**Hand-over note after the customer visit: fixed-wing mapping drone**

The customer surveys quarries, farms and building sites. It flies its own aircraft and pays for its own repairs, so a hard landing should cost it one cheap piece, changed on site. It wants a small electric fixed-wing drone that photographs a planned route by itself. One person launches it by hand, and it lands on its belly in wet grass or stubble.

**What it must do**
- Fly for 0.8 hours at 11 to 16 m/s, on an 11.1 V pack to suit their chargers, with up to 160 W for the climb.
- Carry their compact camera, looking down: 135 g, body 93 x 57 x 21 mm, lens barrel 45 mm across and 12 mm off the middle, worked over USB mini-B. It comes out after every flight.
- Keep its link to the ground station out to 3 km on the 2.4 GHz band.
- Stand 3 g turns and 15 g landings.

**Limits**
- Take-off mass under 850 g with camera and battery.
- It travels in their field case, 550 x 450 x 250 mm inside, and is made ready without tools.

**Numbers**
- 1,500 aircraft a year.
- Build cost of at most 500 euros without camera and battery. A replacement wing should reach the customer for under 70 euros.

**Our side**
The maker is a moulder of foam and plastic goods. Its foam walls can't be thinner than 3 mm. Assembly is hand work at benches, so gluing jigs are fine but long fitting work is not.

## Design

## What the flight, the case and the landing ask

I set a design mass of 690 g. A 3 g turn then needs 0.69 x 9.81 x 3 = 20 N of lift. The body gives some of it, and each wing carries 8 N, acting 240 mm from the centreline. A 15 g landing puts about 8 N on the motor. Full thrust is 7 N.

## Decisions

**1. A flying wing, because a tail doesn't fit the case.** A tail on an arm of two wing chords, about 500 mm behind the balance point, makes a fuselage of some 700 mm. The case takes 550, and its 710 mm diagonal leaves no room for the body's width, so the tail would need a joint of its own. I leave it out. Two swept wings with upturned tips give stability, and two elevons steer in pitch and roll. The span is 960 mm and the plan area about 0.25 m². At 11 m/s and 730 g this needs a lift coefficient of 7.2 / (0.5 x 1.225 x 11² x 0.25) = 0.39, which leaves room to slow down.

**2. Solid bead foam, because a hard shell is too heavy.** A glass-fibre skin of 0.5 mm over about 0.5 m² weighs 0.5 x 0.5 x 1.8 = 0.45 kg and would bring the aircraft past 1 kg. The foam pieces hold 4.32 litres. Expanded polypropylene of 30 g a litre makes that 130 g, and it takes knocks. Yellow PVC film, 0.25 mm thick, guards the nose, shoulders and leading edges.

**3. Wings that plug in and hold no electrics.** Each wing has two 4 mm carbon struts, 136 mm apart, which slide into cross tubes of 4.1 mm bore in the body. A 7 mm carbon tube, swept 45°, ties both struts together inside the foam. If the rear strut took the whole turn alone, it would see 8 x (240 - 81) = 1,270 N mm over a section modulus of 6.3 mm³, or 202 MPa. Pultruded carbon carries several times that. Two nylon rings on each wing snap into sprung catches, each meant to let go at 8 N.

Servos in the wings would put a plug in each root and a 13 g servo into each spare wing. They stay in the body. A fork on each servo takes the elevon's end fitting as the wing slides home. The wing keeps only a magnet, which tells a sensor in the body that it is on.

**4. A film hinge, because foam is too stiff at 3 mm.** A foam web of that thickness, 6.5 mm long, strains by 3 x 0.436 / (2 x 6.5) = 10% at 25°. At 4 MPa it takes 4 x (390 x 3³ / 12) x 0.436 / 6.5 = 235 N mm to bend, which stalls the servo. A folded strip of 0.075 mm PET film lines the hinge groove instead. Its free crown is 3.04 mm long and strains by 0.075 x 0.436 / (2 x 3.04) = 0.54%.

| Elevon torque at 25° and 16 m/s | N m |
|---|---|
| Air: 157 Pa x 0.2 x 0.42 m x (0.058 m)² | 0.044 |
| Film | 0.009 |
| Needed | 0.053 |
| Servo, rated / stall | 0.06 / 0.18 |

A 4 mm carbon tube along the elevon carries this torque outward.

**5. A pusher propeller that may strike the ground.** A tractor propeller would meet the ground first and take the soft nose's place. At the tail, the 178 mm propeller still reaches below the belly, so two rubber bands hold it on a spigot 2 mm long, and a struck blade tips off. The elevons' inner ends are cut back and pass the blade tips by about 15 mm. The motor turns on two ball bearings, 14 mm apart. At 14.4 A it draws 160 W, within the controller's 20 A. At its peak it gives 0.09 N m at 12,000 rpm, or 113 W at the shaft.

The blades sit behind the hand that throws the aircraft, and would be live from the moment the battery is plugged in. The autopilot therefore locks the motor until the ground station arms it and the aircraft has left the hand. It must feel a push that adds up to at least 6 m/s, then for 0.3 s neither push nor braking, and read at least 6 m/s of air. The air alone won't do, as a head wind of 4 m/s would pass a throw of 2 m/s, which carries the blades only 0.3 x 2 = 0.6 m. A throw of 6 m/s carries the blades 0.3 x 6 = 1.8 m in that time, and even a free fall costs only 9.81 x 0.3² / 2 = 0.44 m. The motor locks again when the aircraft lies still after landing. This lock belongs to the flight program, which is still to be added to the model.

**6. One flat frame that sets the working positions.** Foam shrinks too unevenly to locate struts, servos and motor. A moulded chassis of 150 x 247 mm would need a large tool, which the build cost doesn't bear at 1,500 a year. The frame is 1 mm phenolic laminate, routed, with small mouldings screwed or glued on. Two carbon booms under it stiffen the motor's seat. Six ABS posts in the deck stand on it and take the belly screws.

**7. The camera looks out of a deep well.** With the lens drawn in, its front is about 15 mm above the belly's skin. The battery lies across the nose to balance the motor, with the autopilot between battery and camera. Foam ribs grip both heavy items. Each has a hatch held by four pairs of magnets, and room for a finger.

**8. Leads that part where people work.** The XT60 battery plug is the main switch. It sits on a bracket that straddles the front cross tube, for a plugging force of 40 N. Power runs down the right side channel and the throttle lead down the left. The camera's lead has slack, so that the camera comes out before it is unplugged. Two silicone tubes join the pitot probe to its sensor. The controller's fins hang through the frame into an air duct.

The pack has no protection circuit. Fuses guard against a short, and the autopilot sheds the motor at 9.6 V, but the controls must live on in flight. Left plugged in, they would drain the pack so far that it burns at its next charge. Two transistors side by side on the autopilot's board therefore cut off the whole aircraft, but only on the ground: when the pack is below 10.5 V, the motor is locked, and for two minutes the aircraft has lain still or the wing sensors have found both wings off. The sensors cover the drive home, when a packed body is shaken all the way. The transistors latch on at plugging in and open only at that order, so a processor that restarts in flight leaves them on. I specify at most 5 milliohms each when hot. At the full 16 A the pair then makes 16² x 0.0025 = 0.64 W, and at 60 K/W each warms by 0.32 x 60 = 19 K. This cut-off isn't in the model yet, and must be before release.

## Making

- **Bead-foam moulds:** belly shell, deck, hatches, wings, elevons.
- **Die cutting:** strut covers from foam sheet; hinge films, then set hot.
- **Formed film:** nose, shoulder, edge and motor covers.
- **Injection moulding:** ABS for saddles, cradles, posts, pillars and lens holder; nylon for couplers and rings; glass-filled nylon for joiners, plug bracket and motor mount; acetal for catches; ASA for elevon fittings; acrylic for the pitot probe. Rings, joiners, saddles, catches and cradles each serve both sides from one design.
- **Routing and turning:** frame; aluminium propeller hub.
- **Bought:** carbon, motor, servos, controller, battery, propeller, receiver, plugs, magnets, screws. The two circuit boards are made to order.

## Assembly and service

1. Bond film, tube and fitting to each elevon.
2. In a jig that holds struts and rings as the body does, bond joiners, rings, magnet, spar and struts into the wing. Add strut cover, edge strip and elevon.
3. Fit booms, saddles, cradles, catches, tubes, bracket and motor to the frame, then servos, controller, sensor, autopilot and battery plug.
4. Bond posts, receiver, aerial, probe and motor cover to the deck, and the wing sensors, nose cover and shoulder covers to the belly shell. Glue the magnets into deck, shell and hatches.
5. Lay the frame in the belly shell, plug in the deck's lines, close the deck and drive the six belly screws. Clamp the hub on the shaft.
6. In the field: push on the wings, band on the propeller, put in camera and battery, close the hatches.

A broken wing or propeller is changed by hand. Six screws open the body.

## Check against the brief

- **Mass under 850 g:** met, at about 730 g (130 foam, 581 other pieces, about 20 leads). This is 40 g over my design mass, so flight loads rise by 6%.
- **Case:** met. Turned by 15°, a wing with its struts takes about 530 x 365 mm. Two wings and the body stack to 64 + 64 + 100 = 228 mm, which leaves 22 mm for lining.
- **No tools:** met for wings, propeller, camera and battery.
- **Hand launch:** to be tested, for the height lost until the motor pushes, and for throws broken off, which must never free the motor. This test holds up the release.
- **0.8 hours:** to be tested. The pack's 23.9 Wh would allow 30 W on average if drained to nothing. The charge left at 9.6 V and the electronics' share come off that, so the cruise power has to be worked out.
- **11 to 16 m/s:** to be tested. The servo has only 12% in hand at 16 m/s and full travel.
- **11.1 V and 160 W:** met for short climbs, as the motor is rated for 160 W, and 14.4 A stay under the controller's 20 A and its plugs' 15 A (30 A peak). How long a climb may last is to be tested, as 0.09 N m is the motor's peak and 0.06 N m its rated torque.
- **Camera:** met for fit, as the body has a room of 95 x 59 x 21 mm and the 45 mm barrel passes a 47 mm opening. That the well stays out of the picture is to be tested.
- **3 km link:** to be tested. The whip aerial stands on the deck, away from the carbon.
- **3 g turns:** to be tested. The struts hold by the sum above, but the glued joints and the foam round them are unproven.
- **15 g landings:** to be tested. Whether wing or propeller gives way before the belly shell, so that a hard landing costs one cheap piece, has to be worked out too.
- **Wet grass and stubble:** not shown. The lens well is open below and feeds the cooling duct, so the camera needs a window, the duct an inlet of its own and the controller a seal.
- **Planned route:** to be tested with the flight program.
- **Foam walls of 3 mm:** missed at the battery hatch. Beside its rear magnets stand only 103.7 - 99.2 - 2.55 = 1.95 mm, and 2.15 mm beside those in the shell. The hatch's rim must grow there from 9.2 to at least 11.1 mm, and the shell's wall under it from 9.5 to 11.4 mm. Between the hollow under the finger lip and the room for the battery plug stands about 1 mm, so the hollow must end 2 mm sooner on that side.
- **Cost and spare wing:** not costed. Parts and bench time must be added up against the 500 euros, and a delivered wing against the 70. The routed frame, shared mouldings, bought carbon and servos in the body serve them.

Weak spots that stay open:
- The balance point is about 213 mm behind the nose, further forward than I'd like, so cruise needs some up elevon. This is an estimate. Whether the battery must move aft is to be worked out.
- The finger lip of the battery hatch works close to the foam's tearing strength, and must be made thicker.
- The bands must carry the propeller's torque without slipping, which needs a test.

design.py (build123d, millimetres) builds the pieces and their assembly, and ends with product, the parts list, where each made piece names the folder of its shop programs. Its other words: bodies: what moves as one, the first standing still; joins: how the copies of a body hold; joints: a tree, each at 0 in the pose drawn; cables: drawn only; order: each copy with the way it comes from, and how far; show: about six seconds of the product at work; flexes: a piece that bends as the hinge; in_place: wound, tied or threaded where it sits; yearly: how many are made in a year; spec: the ratings, loads, sizes and flows of such a product; drives: what moves each axis; tools: tool points with their payload; balances: it walks, flies, swims or balances. Part 1 of 3:

FILE: design.py
"""Flying-wing mapping drone: a foam body with two plug-in wings, two elevons and a pusher propeller.

Sizes are those of the upright aircraft: the origin is at the nose, x runs to the right wing, y forward, z up."""
import math
from bisect import bisect
from functools import cache

from build123d import *


# Body skin. Rows: y, half width, belly, back, height of the widest line, fullness above and below (2 is an ellipse).
HULL = [(-0.4, 5, -8, -4, -6, 2, 2), (-3, 16, -11, 0, -6, 2.1, 2.1), (-10, 31, -14, 7, -6, 2.3, 2.2), (-20, 44, -16, 14, -5, 2.6, 2.4),
        (-42, 59, -17, 25, -4, 3.2, 2.7), (-62, 67, -18, 32, -2, 3.5, 2.8), (-102, 76, -18, 39, 1, 3.8, 3), (-125, 78, -18, 41, 3, 3.8, 3),
        (-150, 75, -19, 41, 4, 3.8, 3), (-180, 73, -19, 41, 4, 3.8, 3), (-205, 74, -19, 39, 4, 3.7, 3), (-240, 81, -19, 35, 4, 3.5, 3),
        (-270, 84, -18.5, 31, 4, 3.3, 3), (-300, 81, -16.5, 26, 4, 3.3, 3), (-330, 75, -14, 21, 3, 3.5, 3), (-362, 62, -11, 13, 2, 3.5, 3)]
STRAKE = [(-44, 53, -10, 6, -4, 2, 2), (-66, 69, -10, 10, -2, 2, 2), (-86, 80, -9, 13, -1, 2, 2), (-102, 92, -8, 15, 0, 2, 2), (-127, 120, -8, 16, 0, 2, 2)]
KEEL = [(-43, 2, -16, -12, -14, 2, 2), (-47, 7, -20, -9, -14, 2, 2), (-62, 10, -23, -8, -15, 2, 2), (-100, 9, -24, -8, -15, 2, 2),
        (-150, 6, -23, -9, -16, 2, 2), (-180, 5, -21, -11, -16, 2, 2), (-190, 2, -18, -14, -16, 2, 2)]
SHOULDER, SEAM = (92, -102), 28  # tip of the shoulder; length of its joint with the wing
WAIST = [(73.5, -140), (71.5, -160), (71, -180), (72, -200), (75, -220), (79, -242), (82, -268), (79.5, -290)]
TAIL_Y, TAIL_HALF, TAIL_R, HUMP_R, RIDGE_R, BLEND_R = -357, 24, 3, 24, 21, 3
SPLIT = 3  # belly shell and deck part here, and struts, clips and motor lie at this height
FOAM_DRAFT, DRAFT, GAP = 2, 0.7, 0.3
SHUT_OFF = 5  # draft of the faces on which the halves of a mould shut

# Wing skin. Aerofoil: share of the chord, upper and lower skin in thicknesses; reflexed, 9% thick
AEROFOIL = [(0, 0, 0), (0.003, 0.08, -0.06), (0.0125, 0.165, -0.115), (0.05, 0.36, -0.2), (0.12, 0.55, -0.26), (0.2, 0.66, -0.29), (0.3, 0.7, -0.3),
            (0.45, 0.62, -0.28), (0.6, 0.46, -0.21), (0.725, 0.33, -0.13), (0.85, 0.26, -0.02), (1, 0.27, 0.15)]
# Rows: x, z, roll up into the winglet, leading edge, trailing edge, thickness.
WING = [(56, 0.2, 0, -66, -378, 26), (93, 0.4, 0, -103, -397, 25.4), (110, 0.5, 0, -122, -405, 25.1), (135, 0.6, 0, -143, -418, 24.7),
        (170, 0.8, 0, -167, -435, 24.2), (300, 1.5, 0, -251.5, -500, 22.1), (425, 2.1, 0, -333, -562, 20.2), (440, 2.2, 0, -343, -570, 20),
        (451, 2.8, 8, -352, -575, 19.5), (459, 6, 28, -362, -577, 17.5), (465, 13, 52, -376, -578, 14.5), (469.5, 24, 72, -398, -578, 12),
        (473.5, 39, 85, -427, -579, 10), (477.5, 56, 90, -460, -579, 9)]
SWEEP, HINGE_SWEEP, HINGE_CHORD, EDGE = 33, 28, 0.725, 3.1
HINGE_AT, THROW = (70, -310, 8.2), 25
TOOL_MARK_D, TOOL_MARK_W, WING_MARKS, ELEVON_MARKS = 22, 1.2, [(218, -320), (430, -458)], [(200, -405), (370, -500)]

# Elevon, along (u) and ahead of (v) the hinge line.
GROOVE_W, GROOVE_Z, GROOVE_AFT, GROOVE_FORE = 2.5, -0.6, 22, 20  # its width at that height, and the lean of its walls
HINGE_FILM, HINGE_START, HINGE_L = 0.075, 33, 390
HINGE_R, HINGE_FOOT, HINGE_HOOK, HOOK_R = 1.3, -8, -7.3, 1  # crown; z of the front leg's end; v of the rear leg's, and its bend
ELEVON_KINK, ELEVON_TIP, ELEVON_R, SLIT = (124, -412), 444, 9, 2.5
CUFF_START, CUFF_ARC, CUFF_WALL = (3, -19), [(27, -4), (40, -18), (46, -40)], 1.3
CUFF_R, CUFF_PLAY = CUFF_WALL / 2, 0.05  # inside corners, and the glue round the foam
CUFF_TOP, CUFF_BOTTOM = (0.6, 0.05), (-11.6, -0.09)  # height at the hinge line, and slope
CUFF_NOSE, JAW_LEAD = (4, 35), (2.1, 10)  # lead-ins of fitting and jaws: inset at the nose, and angle
CUFF_SOCKET, CUFF_DIMPLE, JAW_SLOT = 13, (4, 0.5, 15), (4, 8)  # end of the tube's socket; width, depth and end; width and start
TORQUE_TUBE, TORQUE_TUBE_AT = (4, 380, 3), (7, -8, -5.4)  # diameter, length, bore
SEAT_R = TORQUE_TUBE[0] / 2 + 0.05
SEAT_ROOF = TORQUE_TUBE_AT[2] + SEAT_R
FORK_V, FORK_W, FORK_REACH, FORK_WALL, FORK_GRIP, ARM_U, ARM_T, COUPLER_D = -12.5, 12, 15, 1.4, 0.15, 0.9, 1.6, 8

# Covers
FILM = 0.25
COVER_R = 2.5
NOSE_TILT, NOSE_TRIM = 8, (-41, -19.2, 13)  # rear, lower and upper cut, in the tilted frame
SHOULDER_TRIM, SHOULDER_TILT = [(50.5, -48.5), (78, -115)], 15
STRIP_WRAP, STRIP_GAP, STRIP_END = 10, 1.2, 199
FAIRING_TRIM = [(-290, 28), (TAIL_Y, 16)]

# Hatches and bays
DECK_FRONT, HORN_X, HORN_Y = -104, 63, -128
BATTERY_HATCH = [(0, -34), (28, -37), (47, -47), (57, -64), (60.5, -85), (61, DECK_FRONT)]
CAMERA_HATCH = [(55, -180), (61, -258)]
NOTCH, NOTCH_FLOOR, HATCH_LIP = (21, 13), 27, (4.5, 34.5)  # finger notches; depth and top of the hollow under the lip
HATCH_MARK_D, BATTERY_MARK, CAMERA_MARK = 26, (0.5, -75), (0.5, -226)
BATTERY, BATTERY_AT, BATTERY_PLAY, BATTERY_SWELL = (104, 34, 24), (0, -76, -8), (2, 1.5), 3
BATTERY_LEDGE, CAMERA_LEDGE = BATTERY_AT[2] + BATTERY[2], 25
LEAD_NOTCH, LEAD_ROOM = (-55.4, -50, -87, -73), (-43, 33, -90, -63)  # for the pack's leads, which leave its left end
BALANCE_PLUG, BALANCE_PLUG_AT, BATTERY_PIPS = (7.5, 12.3, 4.1), (-8, -83), [(47.5, -65), (47.5, -90.5)]
CAMERA, CAMERA_Y, CAMERA_PLAY, LENS_AT, LENS_OPENING, RIM_R, LENS_D = (93, 57, 21), -224.5, 1, (-12, -221), 50, 2, 45
CAMERA_PLUG, CAMERA_PLUG_AT, CAMERA_JACK = (16, 10, 8), (22, CAMERA_Y + CAMERA[1] / 2, 12), (6.8, 6, 3)  # USB mini-B, angled
CAMERA_POCKET, CAMERA_WELL_Z, SCOOP = (-14, 32), 9, 17  # room for a finger before and behind camera and battery
RIB_D, RIB_SQUEEZE, BATTERY_RIBS, CAMERA_RIBS = 8, 0.5, 43, 38  # foam ribs that grip them
SENSOR_AT, SENSOR_OPENING, SENSOR_D = (-49, -156), 18, 10
SENSOR_THROAT, SENSOR_NOSE = -8, -4.5  # the well's throat and the end of the hood stand clear of the sensor's view
MAGNET_D, MAGNET_H = 5, 2
BATTERY_MAGNETS, CAMERA_MAGNETS = [(47, -99.2), (26, -48)], [(53.5, -238), (44, -187)]  # on each side
AVIONICS_BAY, CHANNEL_X, CHANNEL_W, CHANNEL_TOP, CROSS_Y = (116, -110, -175, 30), 56, 10, 18.5, -286  # width, front, rear, roof; cable ways
TUBE_BAYS, TUBE_ROOF = [(-2, 45, -172, -130), (18, 30, -136, -115)], 33
TUNNEL_R, TUNNEL_L, TAIL_PAD, DUCT_W, DUCT_FLOOR = 17, 32, (19, 36, -331, -324), 22, -10
CLIP_ROOM, CLIP_ROOM_Z, COUPLER_ARCH = (12, 8), (0.5, 5.2), COUPLER_D + 1.4  # reach and half width; floor and roof; diameter
RUN_OUT = 40  # tunnel and tube beds run on so far, out through their moulds
SCREWS, WELL_D, WELL_Z = [(43, -114), (-24, -114), (55, -154), (-30, -172), (42, -264), (-42, -264)], 13, -10
WASHER, FOAM_SQUEEZE = (11, 3.7, 0.8), 1
AERIAL_AT, AERIAL_D, AERIAL_TOP = (-37, -121), 3.6, 76
PITOT_AT, PITOT_MAST, PITOT_TUBE, PITOT_BORE = (24, -123, 59), (12, 5.4, 26), (21, 5.6), 2
PITOT_PORTS, STATIC_BORE, AIR_TUBE_D, RISER_D, RISER_DRAFT = 3, 1.2, 3, 2.6, 0.7
NIPPLE_SHANK, NIPPLE_BARB = (2.4, 5), 5.5

# Wing skeleton: the spar is tied to both struts by joiners
STRUT_D, TUBE_D, FRONT_Y, REAR_Y, FRONT_HALF, REAR_HALF = 4, 6, -137, -273, 73, 81
SPAR, SPAR_X, SPAR_SWEEP, SPAR_START = (7, 390, 6), 94, 45, -14  # diameter, length, bore; it crosses the front strut's line at SPAR_X
JUNCTIONS = [(SPAR_X + (FRONT_Y - y) / math.tan(math.radians(SPAR_SWEEP)), y) for y in (FRONT_Y, REAR_Y)]
JOINER_D, JOINER_END, JOINER_SIDE, JOINER_SOCKET, JOINER_BANDS = 10, 3, 6, (7, -18.5, -8), 4  # socket: diameter, mouth, floor
JOINER_CHAMFER = 0.8  # on the socket's end; the gate's vestige stands on it, clear of the foam
FRONT_STRUT, REAR_STRUT, JIG_PLAY = 38, 210, 0.5  # the play takes up the foam's scatter, and is filled with glue
STRUT_COVER, STRUT_COVER_R, STRUT_COVER_AT = (154, 13, 3), 1, (82.5, REAR_Y, -2.5)
CLIPS, CLIP_D, CLIP_EYE, CLIP_T = [(66, -178), (74.5, -253)], 10, 6, 3
CLIP_SHOULDER, CLIP_NECK, CLIP_KINK, CLIP_TAIL, CLIP_KEY = 3.1, 7.6, 7.5, 16, 3

# Frame and what it carries
FRAME_T, FRAME_CUTTER = 1, 4
FRAME = [(58, -105), (58, -124), (66, -129), (66, -164), (61, -170), (61, -234), (71, -244), (75, -262), (75, -284),
         (66, -293), (46, -329), (22, -337), (22, -352), (9, -352), (9, -334)]
FIN_WINDOW = (-10, 10, -317, -289)
FRAME_WINDOWS = [(-16, 7, -131, -112), (-22, 22, -186, -152), (17, 32, -248, -196), (-28, -14, -267, -253), (14, 28, -267, -253),
                 (-52, -39, -121.5, -110), (-40, -27, -154, -143), FIN_WINDOW]
BOOM, BOOM_AT, BOOM_SPLAY = (5, 165, 4), (18.5, -350), 10.5  # side, length, bore; rear end; angle
CATCH_JAW, CATCH_MOUTH, CATCH_ROOT, CATCH_TIP, CATCH_SCREW, CATCH_PEG, PEG_D = 1.4, 8.8, -6.6, 4.9, -11, -16.5, 2.5
SADDLES, SADDLE_W, SADDLE_TABS, TAB = [(59, FRONT_Y), (66, REAR_Y)], 5, 5.5, 2.4
WIRE_CLIP, WIRE_CLIPS = (9, 6, 17.5), (-190, -238)
POST_D, POST_FLANGE, POST_FLANGE_T, POST_TOP = 6.5, 11, 2, 16
POST_EAR, POST_EAR_D, POST_PEG_D, POST_PEG_L = 9, 6.5, 3.3, 3  # the flange's ear: its reach and its end; the peg under it
POST_TURNS = (0, 180, -90, -90, 45, 135)  # the way that the ear points at each screw
BOARD, BOARD_AT, BOARD_HOLES = (84, 41, 1), (4, -143, 10), (76, 33)
BOARD_HOLE_D, BOARD_R, WIRE_PITCH, AIR_PORTS, AIR_SENSOR_H = 4, 2, 6, (1.4, 3.2), 9
EYELET_H, EYELET_FLANGE, EYELET_Z, BOARD_WASHER = 3, 0.3, BOARD_AT[2] - 1, (6, 2.2, 0.6)
SOCKETS = {"battery": (20, 15), "power": (20, 8), "airspeed": (33.5, 6), "aerial": (-35.4, 6.65), "ground sensor": (-38, -3), "left wing": (-30, -17),
           "left servo": (-22.5, -17), "throttle": (-15, -17), "receiver": (-4, -17), "camera": (13, -17), "right servo": (22, -17), "right wing": (29.5, -17)}
SENSOR_BOARD, SENSOR_TOP, SENSOR_SCREWS, SENSOR_SOCKET = (16, 22, 1), 6, 16, 1.8
CHIP_H, APERTURE, LENS_SEAT, COVER_LENS = 2.3, 5.8, -2, (7, 1)  # the flow chip with its own lens of 42 degrees; the stop and the plane glass under it
RECEIVER, RECEIVER_AT = (25, 25, 7), (-18, -150, 34)
CONTROLLER, CONTROLLER_AT, FINS = (24, 32, 7), (0, -303, 0), (5, 4.2, 26, 7)  # fins: count, pitch, length, depth
POWER_PLUG, PHASE_PLUG, SMALL_PLUG, POWER_PLUG_Y, SMALL_PITCH = 10.2, 15.2, (5.2, 7, 5), -294, 5  # XT30 and MR30: widths; height, grip and nose
HALL, HALL_AT, WING_MAGNET_X = (1.6, 4, 3), (66, -208, 1.5), 73.8
PLUG, PLUG_AT, PLUG_FLANGE, PLUG_SCREWS = (16, 10, 8), (24, -104.5, 22.5), (27, 2.5, 12), 20  # XT60E, from the middle of the flange's back
PLUG_CUPS, PLUG_PITCH, SOCKET_GRIP = 7.2, 7.2, 9
CHEEK_W, CHEEK_H, BRACKET_SCREWS = 4.6, 8, (-4, -25)
POWER_D, PHASE_D, PHASE_R, LEAD_D, USB_D, CORE_D = 2.6, 2.4, 10.2, 1.2, 1.6, 0.8
SOCKET_TOP, FINE_SOCKET_TOP = 2.9, 2.3  # JST SH and JST SUR
PILOT, CLEAR, BOSS_H = 1.6, 2.2, 6  # for 2 mm tapping screws
MOUNT_T, MOUNT_FEET, MOUNT_SCREWS = 2.8, 13.6, (-346, -331)

# Micro servo, 22.8 x 12.2 with a 21-tooth spline of 4.8
SERVO_L, SERVO_W, SERVO_EARS, SERVO_EAR_T, SERVO_HOLES = 22.8, 12.2, 32.3, 2.5, 27.8
SERVO_UP, SERVO_DOWN, SERVO_COLLAR, SERVO_COLLAR_H, SERVO_MID = 6.8, 15.9, 11.6, 4, -5.3
SPLINE_D, SPLINE_TEETH, SPLINE_H, SPLINE_TOP = 4.8, 21, 3, -2.5
SERVO_U = SPLINE_TOP - SPLINE_H - SERVO_COLLAR_H - SERVO_UP
CRADLE_T, CRADLE_TABS = 7.5, 9

# Outrunner with the usual 16 x 19 M3 base and a 1/8 inch shaft, hub and 7 x 5 inch propeller; z runs aft from the mount.
MOTOR_D, MOTOR_BASE, MOTOR_RING, MOTOR_END, SHAFT_D = 28, 3.5, (5, 17), 22, 3.175
MOTOR_HOLES, BASE_D, BASE_NOTCH = [(8, 0), (-8, 0), (0, 9.5), (0, -9.5)], 26, 8.8
HUB_D, HUB_Z, HUB_H, SPIGOT_D, SPIGOT_H, HUB_BORE, HUB_CHAMFER, PEG_SCREW = 15, 22.5, 6.5, 5.4, 2, 3.2, 0.5, 10
PROP_HUB, PROP_BORE, BAND_D = (12, 8), 5.5, 1.8
BLADE = [(4.5, 8, 40, 0.62), (9, 8.5, 40, 0.5), (17, 12.5, 39, 0.24), (28, 18, 34, 0.14), (40, 19, 26, 0.11), (55, 15.5, 20, 0.1),
         (70, 11, 16, 0.1), (82, 7, 14, 0.12), (89, 3.5, 13, 0.18)]  # radius, chord, angle, thickness


def sin(degrees):
    return math.sin(math.radians(degrees))


def cos(degrees):
    return math.cos(math.radians(degrees))


def tan(degrees):
    return math.tan(math.radians(degrees))


def heading(a, b):
    return math.degrees(math.atan2(b[1] - a[1], b[0] - a[0]))


def left(plane):
    """The same place on the left side; a piece that stands there is mirrored in its own y."""
    flip = lambda v: (-v.X, v.Y, v.Z)
    return Plane(flip(plane.origin), flip(plane.x_dir), flip(plane.z_dir))


def both(plane):
    return [plane.location, left(plane).location]


def pairs(points):
    return [(side * x, *rest) for x, *rest in points for side in (1, -1)]


HINGE = Plane(HINGE_AT, (cos(HINGE_SWEEP), -sin(HINGE_SWEEP), 0), (0, 0, 1))
SERVO = Plane(HINGE.origin + HINGE.x_dir * SERVO_U, HINGE.y_dir, HINGE.x_dir)
SPAR_LINE = Plane((*JUNCTIONS[0], SPLIT), (cos(SPAR_SWEEP), -sin(SPAR_SWEEP), 0), (0, 0, 1))
BOOM_LINE = Plane((*BOOM_AT, -FRAME_T), (sin(BOOM_SPLAY), cos(BOOM_SPLAY), 0), (0, 0, 1))
WING_MAGNET = Plane((WING_MAGNET_X, HALL_AT[1], SPLIT), (0, 0, 1), (1, 0, 0))
MOTOR = Plane((0, TAIL_Y, SPLIT), (1, 0, 0), (0, -1, 0))
NOSE = Plane((0, 0, 0), (1, 0, 0), (0, sin(NOSE_TILT), cos(NOSE_TILT)))
SHOULDER_SIDE = Plane((*SHOULDER_TRIM[0], 0), Vector(SHOULDER_TRIM[1]) - Vector(SHOULDER_TRIM[0]), (0, 0, 1))
SHOULDER_SIDE = Plane(SHOULDER_SIDE.location * Rot(-SHOULDER_TILT, 0, 0))
LEADING_EDGE = Plane((WING[5][0], WING[5][3], 0), (cos(SWEEP), -sin(SWEEP), 0), (0, 0, 1))
FAIRING = Plane((0, *FAIRING_TRIM[1]), (1, 0, 0), (0, -sin(heading(*FAIRING_TRIM[::-1])), cos(heading(*FAIRING_TRIM[::-1]))))
REST = math.degrees(math.atan2(AERIAL_TOP - WING[-1][1], AERIAL_AT[1] - WING[-1][4]))
POSE = Pos(0, -WING[-1][4] / 2, AERIAL_TOP * cos(REST) - AERIAL_AT[1] * sin(REST)) * Rot(REST, 0, 0) * Rot(0, 180, 0)
CENTRED = (Align.CENTER, Align.CENTER, Align.MIN)


# ---------------------------------------------------------------- outlines and plain bodies

def rounded(points, radius=0):
    with BuildSketch() as outline:
        Polygon(*points, align=None)
        if radius:
            fillet(outline.vertices(), radius)
    return outline.sketch


def symmetric(half, radius=0):
    return rounded([*[(-x, y) for x, y in half], *half[::-1]], radius)


def panel(x0, x1, y0, y1, radius=0):
    return rounded([(x0, y0), (x1, y0), (x1, y1), (x0, y1)], radius)


def slab(outline, start, end, draft=0, on=Plane.XY):
    """An outline drawn out from one height to another, narrowing by the draft."""
    with BuildPart() as body:
        extrude(outline.moved(on.offset(start).location), amount=abs(end - start), dir=on.z_dir * math.copysign(1, end - start), taper=draft)
    return body.part


def turned(profile, at=(0, 0, 0)):
    """A profile of (radius, height) turned about an upright axis."""
    with BuildPart() as body:
        with BuildSketch(Plane(at, (1, 0, 0), (0, -1, 0))):
            Polygon(*profile, align=None)
        revolve(axis=Axis(at, (0, 0, 1)))
    return body.part


def pin(at, d, start, end, draft=0):
    return turned([(0, start), (d / 2, start), (d / 2 - abs(end - start) * tan(draft), end), (0, end)], (*at[:2], 0))


def rod(d, start, end):
    way = Vector(end) - Vector(start)
    return Solid.make_cylinder(d / 2, way.length, Plane(start, z_dir=way))


def own(shape, plane):
    """A shape of the aircraft's frame, seen from a piece's own."""
    return shape.transform_shape(plane.forward_transform)


def mirrored(piece, about=Plane.XZ):
    with BuildPart() as other_hand:
        add(piece.mirror(about))
    return other_hand.part


def on_hinge(u, v, z=0):
    return tuple(HINGE.from_local_coords((u, v, z)))


def on_seam(back):
    return SHOULDER[0] - back * sin(SWEEP), SHOULDER[1] - back * cos(SWEEP)


# ---------------------------------------------------------------- the skin

def faired(rows, count, step):
    """Rows at even steps, on curves that pass through the given ones and never overshoot them."""
    knots = [0]
    for a, b in zip(rows, rows[1:]):
        knots.append(knots[-1] + math.dist(step(a), step(b)))
    rates = [[(v - u) / (t - s) for u, v in zip(a, b)] for a, b, s, t in zip(rows, rows[1:], knots, knots[1:])]
    slopes = [rates[0], *([2 * p * q / (p + q) if p * q > 0 else 0 for p, q in zip(a, b)] for a, b in zip(rates, rates[1:])), rates[-1]]
    even = []
    for s in (knots[-1] * k / count for k in range(count + 1)):
        k = min(bisect(knots, s) - 1, len(rows) - 2)
        h = knots[k + 1] - knots[k]
        t = (s - knots[k]) / h
        even.append([(1 + 2 * t) * (1 - t) ** 2 * a + t * (1 - t) ** 2 * h * p + t * t * (3 - 2 * t) * b + t * t * (t - 1) * h * q
                     for a, b, p, q in zip(rows[k], rows[k + 1], slopes[k], slopes[k + 1])])
    return even


def thickened(sections, normals, film):
    """The sections of a skin with a film laid on it; each stays flat."""
    laid = []
    for k, (row, normal) in enumerate(zip(sections, normals)):
        along = [(b - a).normalized() for a, b in zip(sections[max(k - 1, 0)], sections[min(k + 1, len(sections) - 1)])]
        outward = [(row[min(j + 1, len(row) - 1)] - row[max(j - 1, 0)]).cross(along[j]).normalized() for j in range(len(row))]
        shift = sum(n.dot(normal) for n in outward) / len(row)
        laid.append([p + (n + a * ((shift - n.dot(normal)) / a.dot(normal))) * film for p, n, a in zip(row, outward, along)])
    return laid


def half_section(y, half, belly, back, widest, above, below):
    points = []
    for angle in (-90, -72, -56, -42, -29, -18, -8, 0, 7, 15, 24, 34, 45, 58, 73, 90):
        full, height = (above, back - widest) if angle > 0 else (below, widest - belly)
        reach = (abs(cos(angle)) ** full + abs(sin(angle)) ** full) ** (-1 / full)
        points.append(Vector(half * reach * cos(angle), y, widest + height * reach * sin(angle)))
    return points


def pod(rows, film=0):
    sections = [half_section(*row) for row in faired(rows, 2 * len(rows) + 3, lambda row: row[:2])]
    wires = []
    for row in thickened(sections, [Vector(0, 1, 0)] * len(sections), film):
        row = [Vector(0, row[0].Y, row[0].Z), *row[1:-1], Vector(0, row[-1].Y, row[-1].Z)]
        side = Edge.make_spline(row, [Vector(row[1].X, 0, 0), Vector(-row[-2].X, 0, 0)], parameters=list(range(len(row))), scale=False)
        wires.append(Wire([side, side.mirror(Plane.YZ)]))
    return Solid.make_loft(wires)


def aerofoil(x, z, roll, front, rear, thick):
    """A wing section from the trailing edge, under the wing and back over it. The winglet's trailing edge is blunter, and toes in."""
    up = Vector(-sin(roll), 0, cos(roll))
    hinge = HINGE_AT[1] - (x - HINGE_AT[0]) * tan(HINGE_SWEEP)
    hinge += (front + HINGE_CHORD * (rear - front) - hinge) * min(roll / 50, 1)
    blunt, toe = (EDGE + 1.4 * sin(roll) - 0.12 * thick) / 2, (z - SPLIT) * sin(roll) / 16
    y = lambda s: front + (hinge - front) * s / HINGE_CHORD if s < HINGE_CHORD else hinge + (rear - hinge) * (s - HINGE_CHORD) / (1 - HINGE_CHORD)
    place = lambda s, height: Vector(x, y(s), z) + up * (height + toe * s * s)
    return [place(s, low * thick - blunt * s ** 6) for s, _, low in AEROFOIL[:0:-1]] + [place(s, high * thick + blunt * s ** 6) for s, high, _ in AEROFOIL]


@cache
def wing_skin(film=0, chord=1):
    """The right wing's skin, or the share of it that lies nearest the leading edge."""
    rows = faired(WING, 40, lambda row: (row[0], row[1], row[3] / 2))
    sections = thickened([aerofoil(*row) for row in rows], [Vector(cos(row[2]), 0, sin(row[2])) for row in rows], film)
    marks = [-math.sqrt(row[0]) for row in AEROFOIL[:0:-1]] + [math.sqrt(row[0]) for row in AEROFOIL]
    curves = [Edge.make_spline(row, parameters=marks) for row in sections]
    if chord < 1:
        curves = [Edge.make_spline([Vector(curve.geom_adaptor().Value(math.sqrt(chord) * k / 8)) for k in range(-8, 9)], parameters=list(range(17))) for curve in curves]
    return Solid.make_loft([Wire([curve, Edge.make_line(curve @ 1, curve @ 0)]) for curve in curves])


@cache
def body_plan():
    """The body seen from above: shoulder joint, waist, the flat for the coupler, and the tail."""
    with BuildSketch() as plan:
        with BuildLine():
            Polyline((0, 10), (on_seam(-12)[0], 10), on_seam(-12), on_seam(SEAM))
            Spline(on_seam(SEAM), *WAIST, on_hinge(0, 6)[:2])
            Polyline(on_hinge(0, 6)[:2], on_hinge(0, CUFF_START[1])[:2], (TAIL_HALF, TAIL_Y), (0, TAIL_Y))
            mirror(about=Plane.YZ)
        make_face()
    return slab(plan.sketch, -40, 60)


@cache
def forebody(film=0):
    """The hull, with the shoulders blended into it."""
    with BuildPart() as skin:
        add(pod(HULL, film))
        add(pod(STRAKE, film))
        fillet([edge for edge in skin.edges(Select.NEW) if edge.bounding_box().size.Y > 5], BLEND_R - film)
    return skin.part


@cache
def body_skin():
    with BuildPart() as skin:
        add(forebody())
        add(pod(KEEL))
        for radius, side, length in ((HUMP_R, 1, 90), (RIDGE_R, -1, 125)):  # the hump over the motor and the ridge under it
            with BuildSketch(MOTOR.offset(2)):
                Circle(radius)
                with Locations((0, -side * radius)):
                    Rectangle(2 * radius + 2, 2 * radius, mode=Mode.SUBTRACT)
            extrude(amount=-length)
        add(body_plan(), mode=Mode.INTERSECT)
        tail = skin.faces().filter_by(GeomType.PLANE).sort_by(Axis.Y)[:3]
        fillet([edge for face in tail for edge in face.edges().filter_by(GeomType.BSPLINE)], TAIL_R)
    return skin.part


def on_skin(skin, x, y, side):
    """The plane that touches a skin from above (1) or below (-1)."""
    point, normal = max(skin.find_intersection_points(Axis((x, y, 0), (0, 0, 1))), key=lambda hit: side * hit[0].Z)
    return Plane(point, z_dir=normal * math.copysign(1, side * normal.Z))


def tool_mark(skin, x, y, side, d=TOOL_MARK_D):
    """The ring that a fill gun of the foam tool leaves."""
    with BuildSketch() as ring:
        Circle(d / 2)
        Circle(d / 2 - TOOL_MARK_W, mode=Mode.SUBTRACT)
    return slab(ring.sketch, -0.7, 2, on=on_skin(skin, x, y, side))


# ---------------------------------------------------------------- foam body

def deck_room(gap=0):
    """The deck lies behind the battery bay, between the belly shell's two horns."""
    half = [(HORN_X - gap, DECK_FRONT - gap), (HORN_X - gap, HORN_Y - gap), (100, HORN_Y - gap), (100, -400)]
    return slab(symmetric(half, 3), SPLIT, 60)


def battery_hatch_plan(gap=0):
    with BuildSketch() as plan:
        with BuildLine():
            front = [(x - gap * x / 60, y - gap * (1 - x / 61)) for x, y in BATTERY_HATCH[:-1]] + [(BATTERY_HATCH[-1][0] - gap, DECK_FRONT + gap - 0.5 * (not gap))]
            Spline(*[(-x, y) for x, y in front[:0:-1]], *front)
            Line(front[-1], (-front[-1][0], front[-1][1]))
        make_face()
    return plan.sketch


def camera_hatch_plan(gap=0):
    (x0, y0), (x1, y1) = CAMERA_HATCH
    return symmetric([(x0 - gap, y0 - gap), (x1 - gap, y1 + gap)], 3 - gap)


def camera_plan(play):
    return panel(-CAMERA[0] / 2 - play, CAMERA[0] / 2 + play, CAMERA_Y - CAMERA[1] / 2 - play, CAMERA_Y + CAMERA[1] / 2 + play, 4)


def battery_plan(radius, longer=0):
    (x, y, _), dx, dy = BATTERY_AT, BATTERY[0] / 2 + BATTERY_PLAY[0] + longer, BATTERY[1] / 2 + BATTERY_PLAY[1]
    return panel(x - dx, x + dx, y - dy, y + dy, radius)


def finger_plan(start, end, inset=0):
    """A finger's room on the centreline, square at its start and round at its end."""
    tip = end + inset * math.copysign(1, start - end)
    with BuildSketch() as plan:
        with Locations((0, start)):
            SlotOverall(2 * abs(tip - start), NOTCH[0] - 2 * inset, rotation=90)
        add(panel(-NOTCH[0], NOTCH[0], *sorted((start, 2 * tip - start))), mode=Mode.INTERSECT)
    return plan.sketch


def grip_ribs(size, y, spacing, floor, top):
    """Two ribs on each long wall of a bay, and one on each end. Their tops are a lead-in."""
    r = RIB_D / 2
    dx, dy = (side / 2 + r - RIB_SQUEEZE for side in size[:2])
    profile = [(0, floor), (r, floor), (r - 0.1, top - 6), (r - 2.6, top), (0, top)]
    return [turned(profile, (*at, 0)) for at in pairs([(spacing, y + dy), (spacing, y - dy), (dx, y + RIB_D)])]


def frame_screws():
    """For the catches, the plug's bracket and the motor mount."""
    bracket = [(PLUG_AT[0] + side * PLUG_SCREWS / 2, PLUG_AT[1] + y) for y in BRACKET_SCREWS for side in (1, -1)]
    return pairs([(x + CATCH_SCREW, y) for x, y in CLIPS]) + bracket + pairs([(MOUNT_FEET, y) for y in MOUNT_SCREWS])


def post_pegs():
    return [(x + POST_EAR * cos(turn), y + POST_EAR * sin(turn)) for (x, y), turn in zip(SCREWS, POST_TURNS)]


def pillars():
    return [(BOARD_AT[0] + i * BOARD_HOLES[0] / 2, BOARD_AT[1] + j * BOARD_HOLES[1] / 2) for j in (1, -1) for i in (-1, 1)]


def magnet_seat(at, face, way):
    return pin(at, MAGNET_D + 0.1, face - way, face + way * MAGNET_H)


@cache
def shared_rooms():
    """What belly shell and deck each hold a half of: cross tubes, clips, servos, and wing sensors"""
    with BuildPart() as right:
        for x, y in CLIPS:
            add(slab(panel(x + CATCH_PEG - 3, x + CLIP_ROOM[0], y - CLIP_ROOM[1], y + CLIP_ROOM[1], 2), *CLIP_ROOM_Z))
        add(slab(panel(SERVO_U - SERVO_DOWN - 1.5, SERVO_U + SERVO_UP + 0.7, -23.5, 13, 2), -6.8, 7, on=HINGE))
        for d, end in ((SERVO_COLLAR + 1.4, SPLINE_TOP - SPLINE_H + 0.7), (COUPLER_ARCH, 2)):  # arches over the servo's collar and the coupler's hub
            add(rod(d, on_hinge(SERVO_U, 0), on_hinge(end, 0)))
            add(slab(panel(SERVO_U, end, -d / 2, d / 2), SPLIT - HINGE_AT[2], 0, on=HINGE))
        add(slab(panel(SERVO_U, SPLINE_TOP - SPLINE_H + 0.7, -10.5, -2), SPLIT - HINGE_AT[2], 4, on=HINGE))
        add(slab(panel(CHANNEL_X, HALL_AT[0] + HALL[0] / 2 + 0.1, HALL_AT[1] - 2.2, HALL_AT[1] + 2.2), HALL_AT[2], 5.5))
    tubes = [rod(TUBE_D + 0.2, (-REAR_HALF - RUN_OUT, y, SPLIT), (REAR_HALF + RUN_OUT, y, SPLIT)) for y in (FRONT_Y, REAR_Y)]
    return [right.part, right.part.mirror(Plane.YZ), *tubes]


@cache
def belly_rooms():
    """The belly shell's pockets, all open upward"""
    _, y, floor = BATTERY_AT
    with BuildPart() as bay:
        add(slab(battery_plan(3), floor, BATTERY_LEDGE + 1))
        add(slab(panel(*LEAD_NOTCH, 2), 0, BATTERY_LEDGE + 1))
        add(slab(finger_plan(y, y + BATTERY[1] / 2 + SCOOP), 0, BATTERY_LEDGE + 1))
        add(slab(finger_plan(y, DECK_FRONT - NOTCH[1]), SPLIT, BATTERY_LEDGE + 1))
        add(grip_ribs(BATTERY, y, BATTERY_RIBS, floor, BATTERY_LEDGE - 1), mode=Mode.SUBTRACT)
    groove = slab(panel(-0.5, BOOM[1] + 0.5, -BOOM[0] / 2 - 0.1, BOOM[0] / 2 + 0.1), -BOOM[0], 0.5, on=BOOM_LINE)
    return [slab(battery_hatch_plan(), BATTERY_LEDGE, 60), bay.part,
            slab(offset(frame_plan(), 0.4, mode=Mode.PRIVATE), -FRAME_T, SPLIT + 1), groove, groove.mirror(Plane.YZ), cooling_duct(),
            rod(2 * TUNNEL_R, (0, TAIL_Y - RUN_OUT, SPLIT), (0, TAIL_Y + TUNNEL_L, SPLIT)),
            slab(symmetric([(BOOM_AT[0], BOOM_AT[1] - 0.4), (BOOM_AT[0] + 4, TAIL_Y + TUNNEL_L - 0.5)]), -FRAME_T - BOOM[0], 0),  # the grooves run out into the tunnel
            *[pin(at, 6, SPLIT, -FRAME_T - 2.5) for at in frame_screws()[:8]],
            *[pin(at, POST_PEG_D + 1.7, SPLIT, -POST_PEG_L - 0.5) for at in post_pegs()],
            *[magnet_seat(at, BATTERY_LEDGE, -1) for at in pairs(BATTERY_MAGNETS)],
            *shared_rooms()]


def cooling_duct():
    """Air from the lens well runs under the frame, between the controller's fins, and out round the motor"""
    return slab(panel(-DUCT_W / 2, DUCT_W / 2, TAIL_Y + TUNNEL_L - 4, LENS_AT[1], 2), 0, DUCT_FLOOR, SHUT_OFF)


def plug_room(rear, front, floor):
    (x, _, z), (width, _, height) = PLUG_AT, PLUG_FLANGE
    return slab(panel(x - width / 2 - 1, x + width / 2 + 1, rear, front, 1), floor, z + height / 2 + 0.5)


@cache
def deck_rooms():
    """The deck's pockets, all open downward"""
    width, front, rear, roof = AVIONICS_BAY
    with BuildPart() as bay:
        add(slab(panel(-width / 2, width / 2, rear, front, 5), SPLIT - 1, roof))
        for at in SCREWS[:4]:
            add(pin(at, WELL_D, SPLIT - 2, roof + 1), mode=Mode.SUBTRACT)  # foam round the posts
        add(slab(finger_plan(DECK_FRONT, DECK_FRONT - NOTCH[1], -4), NOTCH_FLOOR - 2, roof + 1), mode=Mode.SUBTRACT)  # and round the hatch's tongue
    x, y, top = RECEIVER_AT
    with BuildPart() as right:
        add(slab(panel(CHANNEL_X - CHANNEL_W / 2, CHANNEL_X + CHANNEL_W / 2, CROSS_Y, rear + 8), SPLIT - 1, CHANNEL_TOP))
        for sx, sy in SADDLES:
            add(slab(panel(sx - 2, sx + SADDLE_W + 1, sy - 9, sy + 9, 1), SPLIT - 1, 8.5))
        for cx, cy in CLIPS:
            add(pin((cx + CATCH_SCREW, cy), 7.6, SPLIT - 1, BOSS_H + 1))
    return [bay.part, right.part, right.part.mirror(Plane.YZ),
            slab(panel(x - RECEIVER[0] / 2 - 0.2, x + RECEIVER[0] / 2 + 0.2, y - RECEIVER[1] / 2 - 0.2, y + RECEIVER[1] / 2 + 0.2, 1), roof - 1, top),
            *[slab(panel(*plan, 3), roof - 1, TUBE_ROOF) for plan in TUBE_BAYS],
            plug_room(front - 2, DECK_FRONT + 2, SPLIT - 1),
            slab(panel(CAMERA_PLUG_AT[0] - 9, CAMERA_PLUG_AT[0] + 8, CAMERA_HATCH[0][1] - 2, rear + 2), SPLIT - 1, CHANNEL_TOP),  # for the camera's lead
            slab(panel(-CHANNEL_X - 4, CHANNEL_X + 4, CROSS_Y - 15, CROSS_Y + 9, 5), SPLIT - 1, CHANNEL_TOP - 2),
            rod(2 * TUNNEL_R, (0, TAIL_Y - RUN_OUT, SPLIT), (0, CROSS_Y, SPLIT)),
            *[pin(at, POST_D + 0.1, SPLIT - 1, POST_TOP) for at in SCREWS],
            *shared_rooms()]


@cache
def make_belly_shell():
    with BuildPart() as shell:
        add(body_skin())
        add(deck_room(), mode=Mode.SUBTRACT)
        r = LENS_OPENING / 2
        add(turned([(0, 0), (r - 1.5, 0), (r - 1.2, -10), (r - 0.3, -11), (r + 0.5, -30), (0, -30)], (*LENS_AT, 0)), mode=Mode.SUBTRACT)
        fillet([edge for mouth in shell.faces().filter_by(GeomType.CONE) for edge in mouth.edges().filter_by(GeomType.BSPLINE)], RIM_R)
        for room in belly_rooms():
            add(room, mode=Mode.SUBTRACT)
        floor = WELL_Z - FOAM_SQUEEZE  # the washer squeezes the foam until it meets the post
        for at in SCREWS:
            add(turned([(0, 0), (POST_D / 2 + 0.1, 0), (POST_D / 2 + 0.1, floor), (WELL_D / 2 - 0.5, floor), (WELL_D / 2 + 0.5, -30), (0, -30)], (*at, 0)), mode=Mode.SUBTRACT)
        r = SENSOR_D / 2 + 0.2
        add(turned([(0, 0), (r, 0), (r, SENSOR_THROAT), (SENSOR_OPENING / 2, -17), (SENSOR_OPENING / 2, -30), (0, -30)], (*SENSOR_AT, 0)), mode=Mode.SUBTRACT)
    return shell.part


def pitot_slot(play):
    with BuildSketch() as slot:
        SlotOverall(PITOT_MAST[0] + play, PITOT_MAST[1] + play, rotation=90)
    return slot.sketch

@cache
def make_deck():
    front, rear = (y for _, y in CAMERA_HATCH)
    with BuildPart() as deck:
        add(body_skin())
        add(deck_room(GAP), mode=Mode.INTERSECT)
        for room in deck_rooms():
            add(room, mode=Mode.SUBTRACT)
        add(slab(camera_hatch_plan(), CAMERA_LEDGE, 60), mode=Mode.SUBTRACT)
        add(slab(camera_plan(CAMERA_PLAY), SPLIT - 1, CAMERA_LEDGE + 1), mode=Mode.SUBTRACT)
        add([rib & slab(camera_plan(CAMERA_PLAY + 1), 0, CAMERA_LEDGE) for rib in grip_ribs(CAMERA, CAMERA_Y, CAMERA_RIBS, SPLIT, CAMERA[2] - 0.5)])
        add(slab(panel(*CAMERA_POCKET, CAMERA_Y, front, 3), SPLIT - 1, CAMERA_LEDGE + 1), mode=Mode.SUBTRACT)  # for plug, slack lead and a finger
        pad = slab(panel(*TAIL_PAD, 2), SPLIT, -0.4, FOAM_DRAFT)  # presses the frame's tail onto the belly shell
        add([pad, pad.mirror(Plane.YZ)])
        # The finger notches go on down behind battery and camera. The front one leads to the autopilot's USB socket.
        add(slab(finger_plan(DECK_FRONT + 1, DECK_FRONT - NOTCH[1]), SPLIT - 1, 60), mode=Mode.SUBTRACT)
        add(slab(finger_plan(CAMERA_Y, rear - NOTCH[1]), CAMERA_WELL_Z, 60), mode=Mode.SUBTRACT)
        for at in pairs(CAMERA_MAGNETS):
            add(magnet_seat(at, CAMERA_LEDGE, -1), mode=Mode.SUBTRACT)
        add(pin(AERIAL_AT, AERIAL_D + 1.5, AVIONICS_BAY[3] - 1, 60), mode=Mode.SUBTRACT)
        add(slab(pitot_slot(-0.3), AVIONICS_BAY[3] - 1, 60, on=Plane((*PITOT_AT[:2], 0))), mode=Mode.SUBTRACT)
    return deck.part


@cache
def hatch_rooms():
    """Room under the battery hatch for the pack's leads and plug, and for its swelling. Four pips hold it down, and a thick pack crushes them"""
    floor, roof, leads = BATTERY_LEDGE - 1, BATTERY_LEDGE + BATTERY_SWELL, PLUG_AT[2] + POWER_D
    with BuildPart() as swell:
        add(slab(battery_plan(2, 10), floor, roof, FOAM_DRAFT))
        for at in pairs(BATTERY_PIPS):
            add(turned([(0, roof + 0.5), (3, roof + 0.5), (1.2, BATTERY_LEDGE), (0, BATTERY_LEDGE)], (*at, 0)), mode=Mode.SUBTRACT)
    return [swell.part, plug_room(DECK_FRONT - 2, PLUG_AT[1] + PLUG[1] + SOCKET_GRIP + 2, floor),
            slab(panel(*LEAD_ROOM, 4), floor, leads), slab(panel(LEAD_NOTCH[0], 0, *LEAD_NOTCH[2:], 2), floor, leads)]


def lip_room(reach=0):
    """A fingertip in the notch hooks under the lip that this leaves"""
    return slab(panel(2 - NOTCH[0] / 2, NOTCH[0] / 2 - 2, NOTCH_FLOOR + 0.5, HATCH_LIP[1], 2), reach - DECK_FRONT, -DECK_FRONT - HATCH_LIP[0] - GAP, on=Plane.XZ)


@cache
def make_battery_hatch():
    with BuildPart() as hatch:
        add(body_skin())
        add(slab(battery_hatch_plan(GAP), BATTERY_LEDGE, 60), mode=Mode.INTERSECT)
        add(slab(finger_plan(DECK_FRONT + 1, DECK_FRONT - NOTCH[1], GAP), BATTERY_LEDGE, NOTCH_FLOOR, 1))  # a tongue shuts the well, and is the notch's floor
        for room in (*hatch_rooms(), lip_room()):
            add(room, mode=Mode.SUBTRACT)
        for at in pairs(BATTERY_MAGNETS):
            add(magnet_seat(at, BATTERY_LEDGE, 1), mode=Mode.SUBTRACT)
        add(tool_mark(body_skin(), *BATTERY_MARK, 1, HATCH_MARK_D), mode=Mode.SUBTRACT)
    return hatch.part


@cache
def make_camera_hatch():
    with BuildPart() as hatch:
        add(body_skin())
        add(slab(camera_hatch_plan(GAP), CAMERA_LEDGE, 60), mode=Mode.INTERSECT)
        add(slab(camera_plan(CAMERA_PLAY - GAP), CAMERA_LEDGE, CAMERA[2], 5))  # plug that centres the hatch and holds the camera down
        for at in pairs(CAMERA_MAGNETS):
            add(magnet_seat(at, CAMERA_LEDGE, 1), mode=Mode.SUBTRACT)
        add(tool_mark(body_skin(), *CAMERA_MARK, 1, HATCH_MARK_D), mode=Mode.SUBTRACT)
    return hatch.part


# ---------------------------------------------------------------- covers: film that guards the foam's edges

@cache
def make_nose_cover():
    rear, low, high = NOSE_TRIM
    with BuildPart() as cover:
        add(own(pod(HULL, FILM), NOSE))
        add(slab(panel(-80, 80, rear, 10), low, high), mode=Mode.INTERSECT)
        add(own(pod(HULL), NOSE), mode=Mode.SUBTRACT)
    return cover.part


def shoulder(film, inboard):
    """The right shoulder, outboard of the cover's edge."""
    seam = Plane((*SHOULDER, 0), LEADING_EDGE.x_dir, (0, 0, 1))
    with BuildPart() as tip:
        add(own(forebody(film), SHOULDER_SIDE))
        add(slab(panel(-inboard, 110, -inboard, 40, COVER_R), -30, 40), mode=Mode.INTERSECT)
        add(own(slab(panel(film, 90, -80, 60), -35, 45, on=seam), SHOULDER_SIDE), mode=Mode.SUBTRACT)
    return tip.part


@cache
def make_right_shoulder_cover():
    with BuildPart() as cover:
        add(shoulder(FILM, 0))
        add(shoulder(0, 2), mode=Mode.SUBTRACT)
    return cover.part


def make_left_shoulder_cover():
    return mirrored(make_right_shoulder_cover())


def leading_edge(film, more):
    root = LEADING_EDGE.to_local_coords(Vector(SHOULDER)).X + STRIP_GAP
    with BuildPart() as edge:
        add(own(wing_skin(film, 0.17), LEADING_EDGE))
        add(slab(panel(root - more, STRIP_END + more, -STRIP_WRAP - more, 40), -20, 30), mode=Mode.INTERSECT)
    return edge.part


@cache
def make_right_edge_strip():
    with BuildPart() as strip:
        add(leading_edge(FILM, 0))
        add(leading_edge(0, 2), mode=Mode.SUBTRACT)
    return strip.part


def make_left_edge_strip():
    return mirrored(make_right_edge_strip())


def hump(film):
    return own(rod(2 * (HUMP_R + film), (0, TAIL_Y - 20, SPLIT), (0, TAIL_Y + 100, SPLIT)), FAIRING)


@cache
def make_motor_fairing():
    with BuildPart() as fairing:
        add(hump(FILM))
        add(slab(panel(-30, 30, 0, 90), 0, 20), mode=Mode.INTERSECT)
        add(hump(0), mode=Mode.SUBTRACT)
    return fairing.part


# ---------------------------------------------------------------- wing and elevon

def along_hinge(section, start, end):
    """A section of (v, z) drawn along the hinge line, in the hinge's frame."""
    return slab(rounded(section), start, end, on=Plane.YZ)


def groove_front(z):
    return GROOVE_W / 2 - (z - GROOVE_Z) * tan(GROOVE_FORE)


def groove_rear(z):
    return -GROOVE_W / 2 + (z - GROOVE_Z) * tan(GROOVE_AFT)


def behind(wall, start, end):
    """All that lies behind a wall of the groove."""
    return along_hinge([(wall(6), 6), (-120, 6), (-120, -16), (wall(-16), -16)], start, end)


@cache
def elevon_room():
    """What the elevon takes out of the wing, with the slit at its outer end."""
    with BuildPart() as room:
        add(behind(groove_front, -40, 520).moved(HINGE.location))
        x = ELEVON_TIP + SLIT
        add(slab(rounded([(x - 0.6, 16), (x + 3, -10), (560, -10), (560, 16)]), 300, 700, on=Plane.XZ), mode=Mode.SUBTRACT)
    return room.part


def elevon_plan(inset=0):
    """The elevon in the hinge's frame; its inner end is cut back for the propeller."""
    kink = HINGE.to_local_coords(Vector(ELEVON_KINK))
    slope = (kink.Y - CUFF_START[1]) / (kink.X - CUFF_START[0])
    u, v = CUFF_START[0] + inset, CUFF_START[1] + inset * (math.hypot(1, slope) + slope)
    tip = [tuple(HINGE.to_local_coords(Vector(ELEVON_TIP, y)))[:2] for y in (-620, -470)]
    return slab(rounded([(u, 20), (u, v), (u + 130, v + 130 * slope), *tip]), -20, 10)


@cache
def cuff_zone():
    """Where the fitting replaces the elevon's skin: inboard of its curved rim."""
    with BuildSketch() as zone:
        with BuildLine():
            ThreePointArc(*CUFF_ARC)
            Polyline(CUFF_ARC[-1], (CUFF_ARC[-1][0], -70), (-30, -70), (-30, 30), (CUFF_ARC[0][0], 30), CUFF_ARC[0])
        make_face()
    return slab(zone.sketch, -40, 30)


def cuff_wedge(inset, flare=tan(DRAFT)):
    """The elevon's inner end as a wedge of flat faces, which opens outward by the flare."""
    with BuildPart() as wedge:
        for u in (0, 60):
            out = flare * u - inset
            top, bottom = (lambda v, face=face, way=way: face[0] + face[1] * v + way * out for face, way in ((CUFF_TOP, 1), (CUFF_BOTTOM, -1)))
            front = lambda z: groove_rear(z) - 0.8 + out / cos(GROOVE_AFT)
            v0, v1 = front(top(0)), front(bottom(-6))
            with BuildSketch(Plane.YZ.offset(u)):
                Polygon((v0, top(v0)), (-48, top(-48)), (-48, bottom(-48)), (v1, bottom(v1)), align=None)
        loft(ruled=True)
    return wedge.part


def cuff_bevels(inset=0):
    """The fitting's nose is bevelled above and below, so that it finds the fork while the servo stands off neutral."""
    depth, angle = CUFF_NOSE
    u = CUFF_START[0] + inset / sin(angle)
    return [slab(panel(-45, 45, -45, 45), 0, 20, on=Plane((u, 0, height - way * depth), z_dir=(-tan(angle), -way * slope, way)))
            for (height, slope), way in ((CUFF_TOP, 1), (CUFF_BOTTOM, -1))]


def cuff_pocket(play=0):
    with BuildPart() as pocket:
        add(cuff_wedge(CUFF_WALL + play))
        add(elevon_plan(CUFF_WALL + play), mode=Mode.INTERSECT)
    return pocket.part


def cuff_tongue():
    """The foam that is bonded into the pocket, with its edges rounded like the pocket's corners."""
    with BuildPart() as tongue:
        add(cuff_pocket(CUFF_PLAY))
        fillet(tongue.edges(), CUFF_R)
    return tongue.part


@cache
def cuff_hollow():
    """The pocket for the foam, the socket for the tube, and the cored nose beside it."""
    u, v, _ = TORQUE_TUBE_AT
    r = TORQUE_TUBE[0] / 2 + 0.05
    with BuildPart() as hollow:
        add(cuff_pocket())
        add(cuff_bevels(CUFF_WALL), mode=Mode.SUBTRACT)
        add(slab(rounded([(0, 5), (CUFF_SOCKET, 5), (CUFF_SOCKET, v - r - CUFF_WALL), (u, v - r - CUFF_WALL - 0.1), (u, -40), (0, -40)]), -20, 10), mode=Mode.SUBTRACT)
        fillet(hollow.edges(), CUFF_R)
        add(pin((0, 0), 2 * r, 0, CUFF_SOCKET - u + 2 * CUFF_R).moved(torque_tube_place()))
    return hollow.part


def spar_place():
    return Plane(SPAR_LINE.from_local_coords((SPAR_START, 0, 0)), z_dir=SPAR_LINE.x_dir)


def across(x, y):
    return Plane((x, y, SPLIT), (0, 1, 0), (1, 0, 0))


def toward_root(x, y, reach=45):
    return x - reach * cos(SPAR_SWEEP), y + reach * sin(SPAR_SWEEP)


@cache
def root_pockets():
    """For spar, front joiner, magnet and clips. One slide draws them all, along the spar"""
    (x, y), side = JUNCTIONS[0], JOINER_SOCKET[0] / 2
    with BuildPart() as spar:
        add(rod(SPAR[0] + 0.1, *[SPAR_LINE.from_local_coords((s, 0, 0)) for s in (0, SPAR_START + SPAR[1] + 2)]))
        add(rod(JOINER_D + 0.1, *[SPAR_LINE.from_local_coords((s, 0, 0)) for s in (-60, JOINER_END + JIG_PLAY)]))
        rear = y - side - JIG_PLAY
        add(slab(rounded([(x, y), (x - 2, rear), (x - 36, rear), toward_root(x, y, 51)]), SPLIT - side - 0.1, SPLIT + side + 0.1))
    x, y, r = WING_MAGNET_X + MAGNET_H, HALL_AT[1], MAGNET_D / 2 + 0.05
    magnet = slab(rounded([(x, y + r), (x, y - r), (x - MAGNET_H, y - r), toward_root(x - MAGNET_H, y - r, 20), toward_root(x, y + r, 23)]), SPLIT - r, SPLIT + r)
    clips = [slab(clip_tail(JIG_PLAY, 30).moved(Pos(at)), SPLIT - CLIP_T / 2 - 0.05, SPLIT + CLIP_T / 2 + 0.05) for at in CLIPS]
    return [spar.part, magnet, *clips]


def torque_tube_place():
    return Plane(TORQUE_TUBE_AT, (0, 1, 0), (1, 0, 0)).location


def torque_tube_seat():
    """A tube carries the servo's torque outward. As no mould could hold it, it is bonded into the groove's rear wall, from below.

    The seat runs out at the tip, as its roof takes the hinge film too"""
    _, v, z = TORQUE_TUBE_AT
    with BuildSketch() as section:
        with BuildLine():
            Polyline((v, SEAT_ROOF), (groove_rear(z) + 2, SEAT_ROOF), (groove_rear(-16) + 2, -16), (v - SEAT_R - 0.3, -16), (v - SEAT_R, z))
            RadiusArc((v - SEAT_R, z), (v, SEAT_ROOF), SEAT_R)
        make_face()
    return slab(section.sketch, 0, 500, on=Plane.YZ)


def strut_groove():
    """For the rear strut, its joiner and their cover."""
    x, y, floor = STRUT_COVER_AT
    root, end, half = REAR_HALF - 5, x + STRUT_COVER[0] + 0.2, STRUT_COVER[1] / 2 + 0.2
    with BuildPart() as groove:
        add(slab(panel(root, end, y - half, y + half), -12, floor))
        add(slab(panel(JUNCTIONS[1][0] + JOINER_SOCKET[1] - 2, end, y - half, y + half), -12, SPLIT + JOINER_D / 2 + 0.1))
        add(slab(panel(root, end, y - STRUT_D / 2 - JIG_PLAY, y + STRUT_D / 2 + JIG_PLAY), -12, SPLIT + STRUT_D / 2 + 0.05))
    return groove.part


@cache
def make_right_wing():
    seam = Plane((*SHOULDER, 0), LEADING_EDGE.x_dir, (0, 0, 1))
    with BuildPart() as wing:
        add(wing_skin())
        add(body_plan().moved(Pos(GAP, 0, 0)), mode=Mode.SUBTRACT)
        add(slab(panel(-40, STRIP_GAP, -SEAM - 8, 50), -20, 30, on=seam), mode=Mode.SUBTRACT)
        add(elevon_room(), mode=Mode.SUBTRACT)
        add(slab(panel(-10, ARM_U + ARM_T + 1, -10, 6.5), -20, 10, on=HINGE), mode=Mode.SUBTRACT)  # notch for the coupler
        add(strut_groove(), mode=Mode.SUBTRACT)
        for pocket in root_pockets():
            add(pocket, mode=Mode.SUBTRACT)
        for x, y in WING_MARKS:
            add(tool_mark(wing_skin(), x, y, -1), mode=Mode.SUBTRACT)
    return wing.part


def make_left_wing():
    return mirrored(make_right_wing(), Plane.YZ)


@cache
def make_right_elevon():
    """A moulding of its own, hung on the wing by the hinge film"""
    with BuildPart() as elevon:
        add(own(wing_skin(), HINGE))
        add(behind(groove_rear, -10, 500), mode=Mode.INTERSECT)
        add(elevon_plan(), mode=Mode.INTERSECT)
        add(torque_tube_seat(), mode=Mode.SUBTRACT)
        fillet(elevon.edges().sort_by_distance((HINGE_L / 2, groove_rear(SEAT_ROOF), SEAT_ROOF))[0], HOOK_R)
        add(cuff_zone() - cuff_tongue(), mode=Mode.SUBTRACT)
        add(slab(panel(-10, CUFF_SOCKET + CUFF_R, -60, 20), -20, 10), mode=Mode.SUBTRACT)
        add(cuff_zone() & slab(panel(0, 50, TORQUE_TUBE_AT[1] - TORQUE_TUBE[0] / 2 - 0.4, 20), -20, 10), mode=Mode.SUBTRACT)
        tip_y = WING[7][4] - (ELEVON_TIP - WING[7][0]) / 2
        with BuildSketch(Plane.XY.offset(-20)) as corner:  # the outer corner is rounded
            add(own(panel(ELEVON_TIP - ELEVON_R - 4, ELEVON_TIP + 2, tip_y - 4, tip_y + 14.5), HINGE).moved(Pos(0, 0, HINGE_AT[2])))
            with Locations(tuple(HINGE.to_local_coords(Vector(ELEVON_TIP - ELEVON_R + 0.1, tip_y + 14.5)))[:2]):
                Circle(ELEVON_R, mode=Mode.SUBTRACT)
                Rectangle(40, 20, rotation=HINGE_SWEEP - 27, align=(Align.MAX, Align.CENTER), mode=Mode.SUBTRACT)
        extrude(amount=30, mode=Mode.SUBTRACT)
        for x, y in ELEVON_MARKS:
            add(own(tool_mark(wing_skin(), x, y, -1), HINGE), mode=Mode.SUBTRACT)
    return elevon.part


def make_left_elevon():
    return mirrored(make_right_elevon())


def hinge_corners():
    """The film's bonded face: up the wing's wall, down the elevon's, and back along the roof of the tube's seat."""
    apex = GROOVE_Z + GROOVE_W / (tan(GROOVE_FORE) + tan(GROOVE_AFT))
    return [(groove_front(HINGE_FOOT), HINGE_FOOT), (groove_front(apex), apex), (groove_rear(SEAT_ROOF), SEAT_ROOF), (HINGE_HOOK, SEAT_ROOF)]


@cache
def make_hinge_film():
    """It lines the groove. Its legs are bonded; its crown is kept free of glue, and flexes about the servo's axis"""
    with BuildPart() as film:
        with BuildSketch(Plane.YZ):
            with BuildLine():
                FilletPolyline(*hinge_corners(), radius=(HINGE_R, HOOK_R))
                offset(amount=HINGE_FILM, side=Side.LEFT)
            make_face()
        extrude(amount=HINGE_L / 2, both=True)
    return film.part


def jaw_slot(width, start, end):
    with BuildSketch() as slot:
        with Locations(((start + end) / 2, FORK_V)):
            SlotOverall(end - start, width)
    return slot.sketch


@cache
def make_right_fitting():
    """A cuff on the elevon's inner end. The coupler's jaws grip it behind its nose."""
    width, depth, end = CUFF_DIMPLE
    with BuildPart() as fitting:
        add(cuff_wedge(0))
        add(elevon_plan(), mode=Mode.INTERSECT)
        add(cuff_zone(), mode=Mode.INTERSECT)
        add(cuff_bevels(), mode=Mode.SUBTRACT)
        add(cuff_hollow(), mode=Mode.SUBTRACT)
        add(slab(jaw_slot(width, 0, end), -5, 5) - cuff_wedge(depth), mode=Mode.SUBTRACT)
    return fitting.part


def make_left_fitting():
    return mirrored(make_right_fitting())


def spline_socket():
    """The servo's 21-tooth spline of 4.8, along u."""
    tips, roots = SPLINE_D / 2 + 0.03, SPLINE_D / 2 - 0.18
    teeth = [(r * cos(a), r * sin(a)) for k in range(SPLINE_TEETH) for r, a in ((roots, 360 * k / SPLINE_TEETH), (tips, 360 * k / SPLINE_TEETH + 3), (tips, 360 * (k + 1) / SPLINE_TEETH - 3))]
    return slab(rounded(teeth), SPLINE_TOP - SPLINE_H, SPLINE_TOP, on=Plane.YZ)
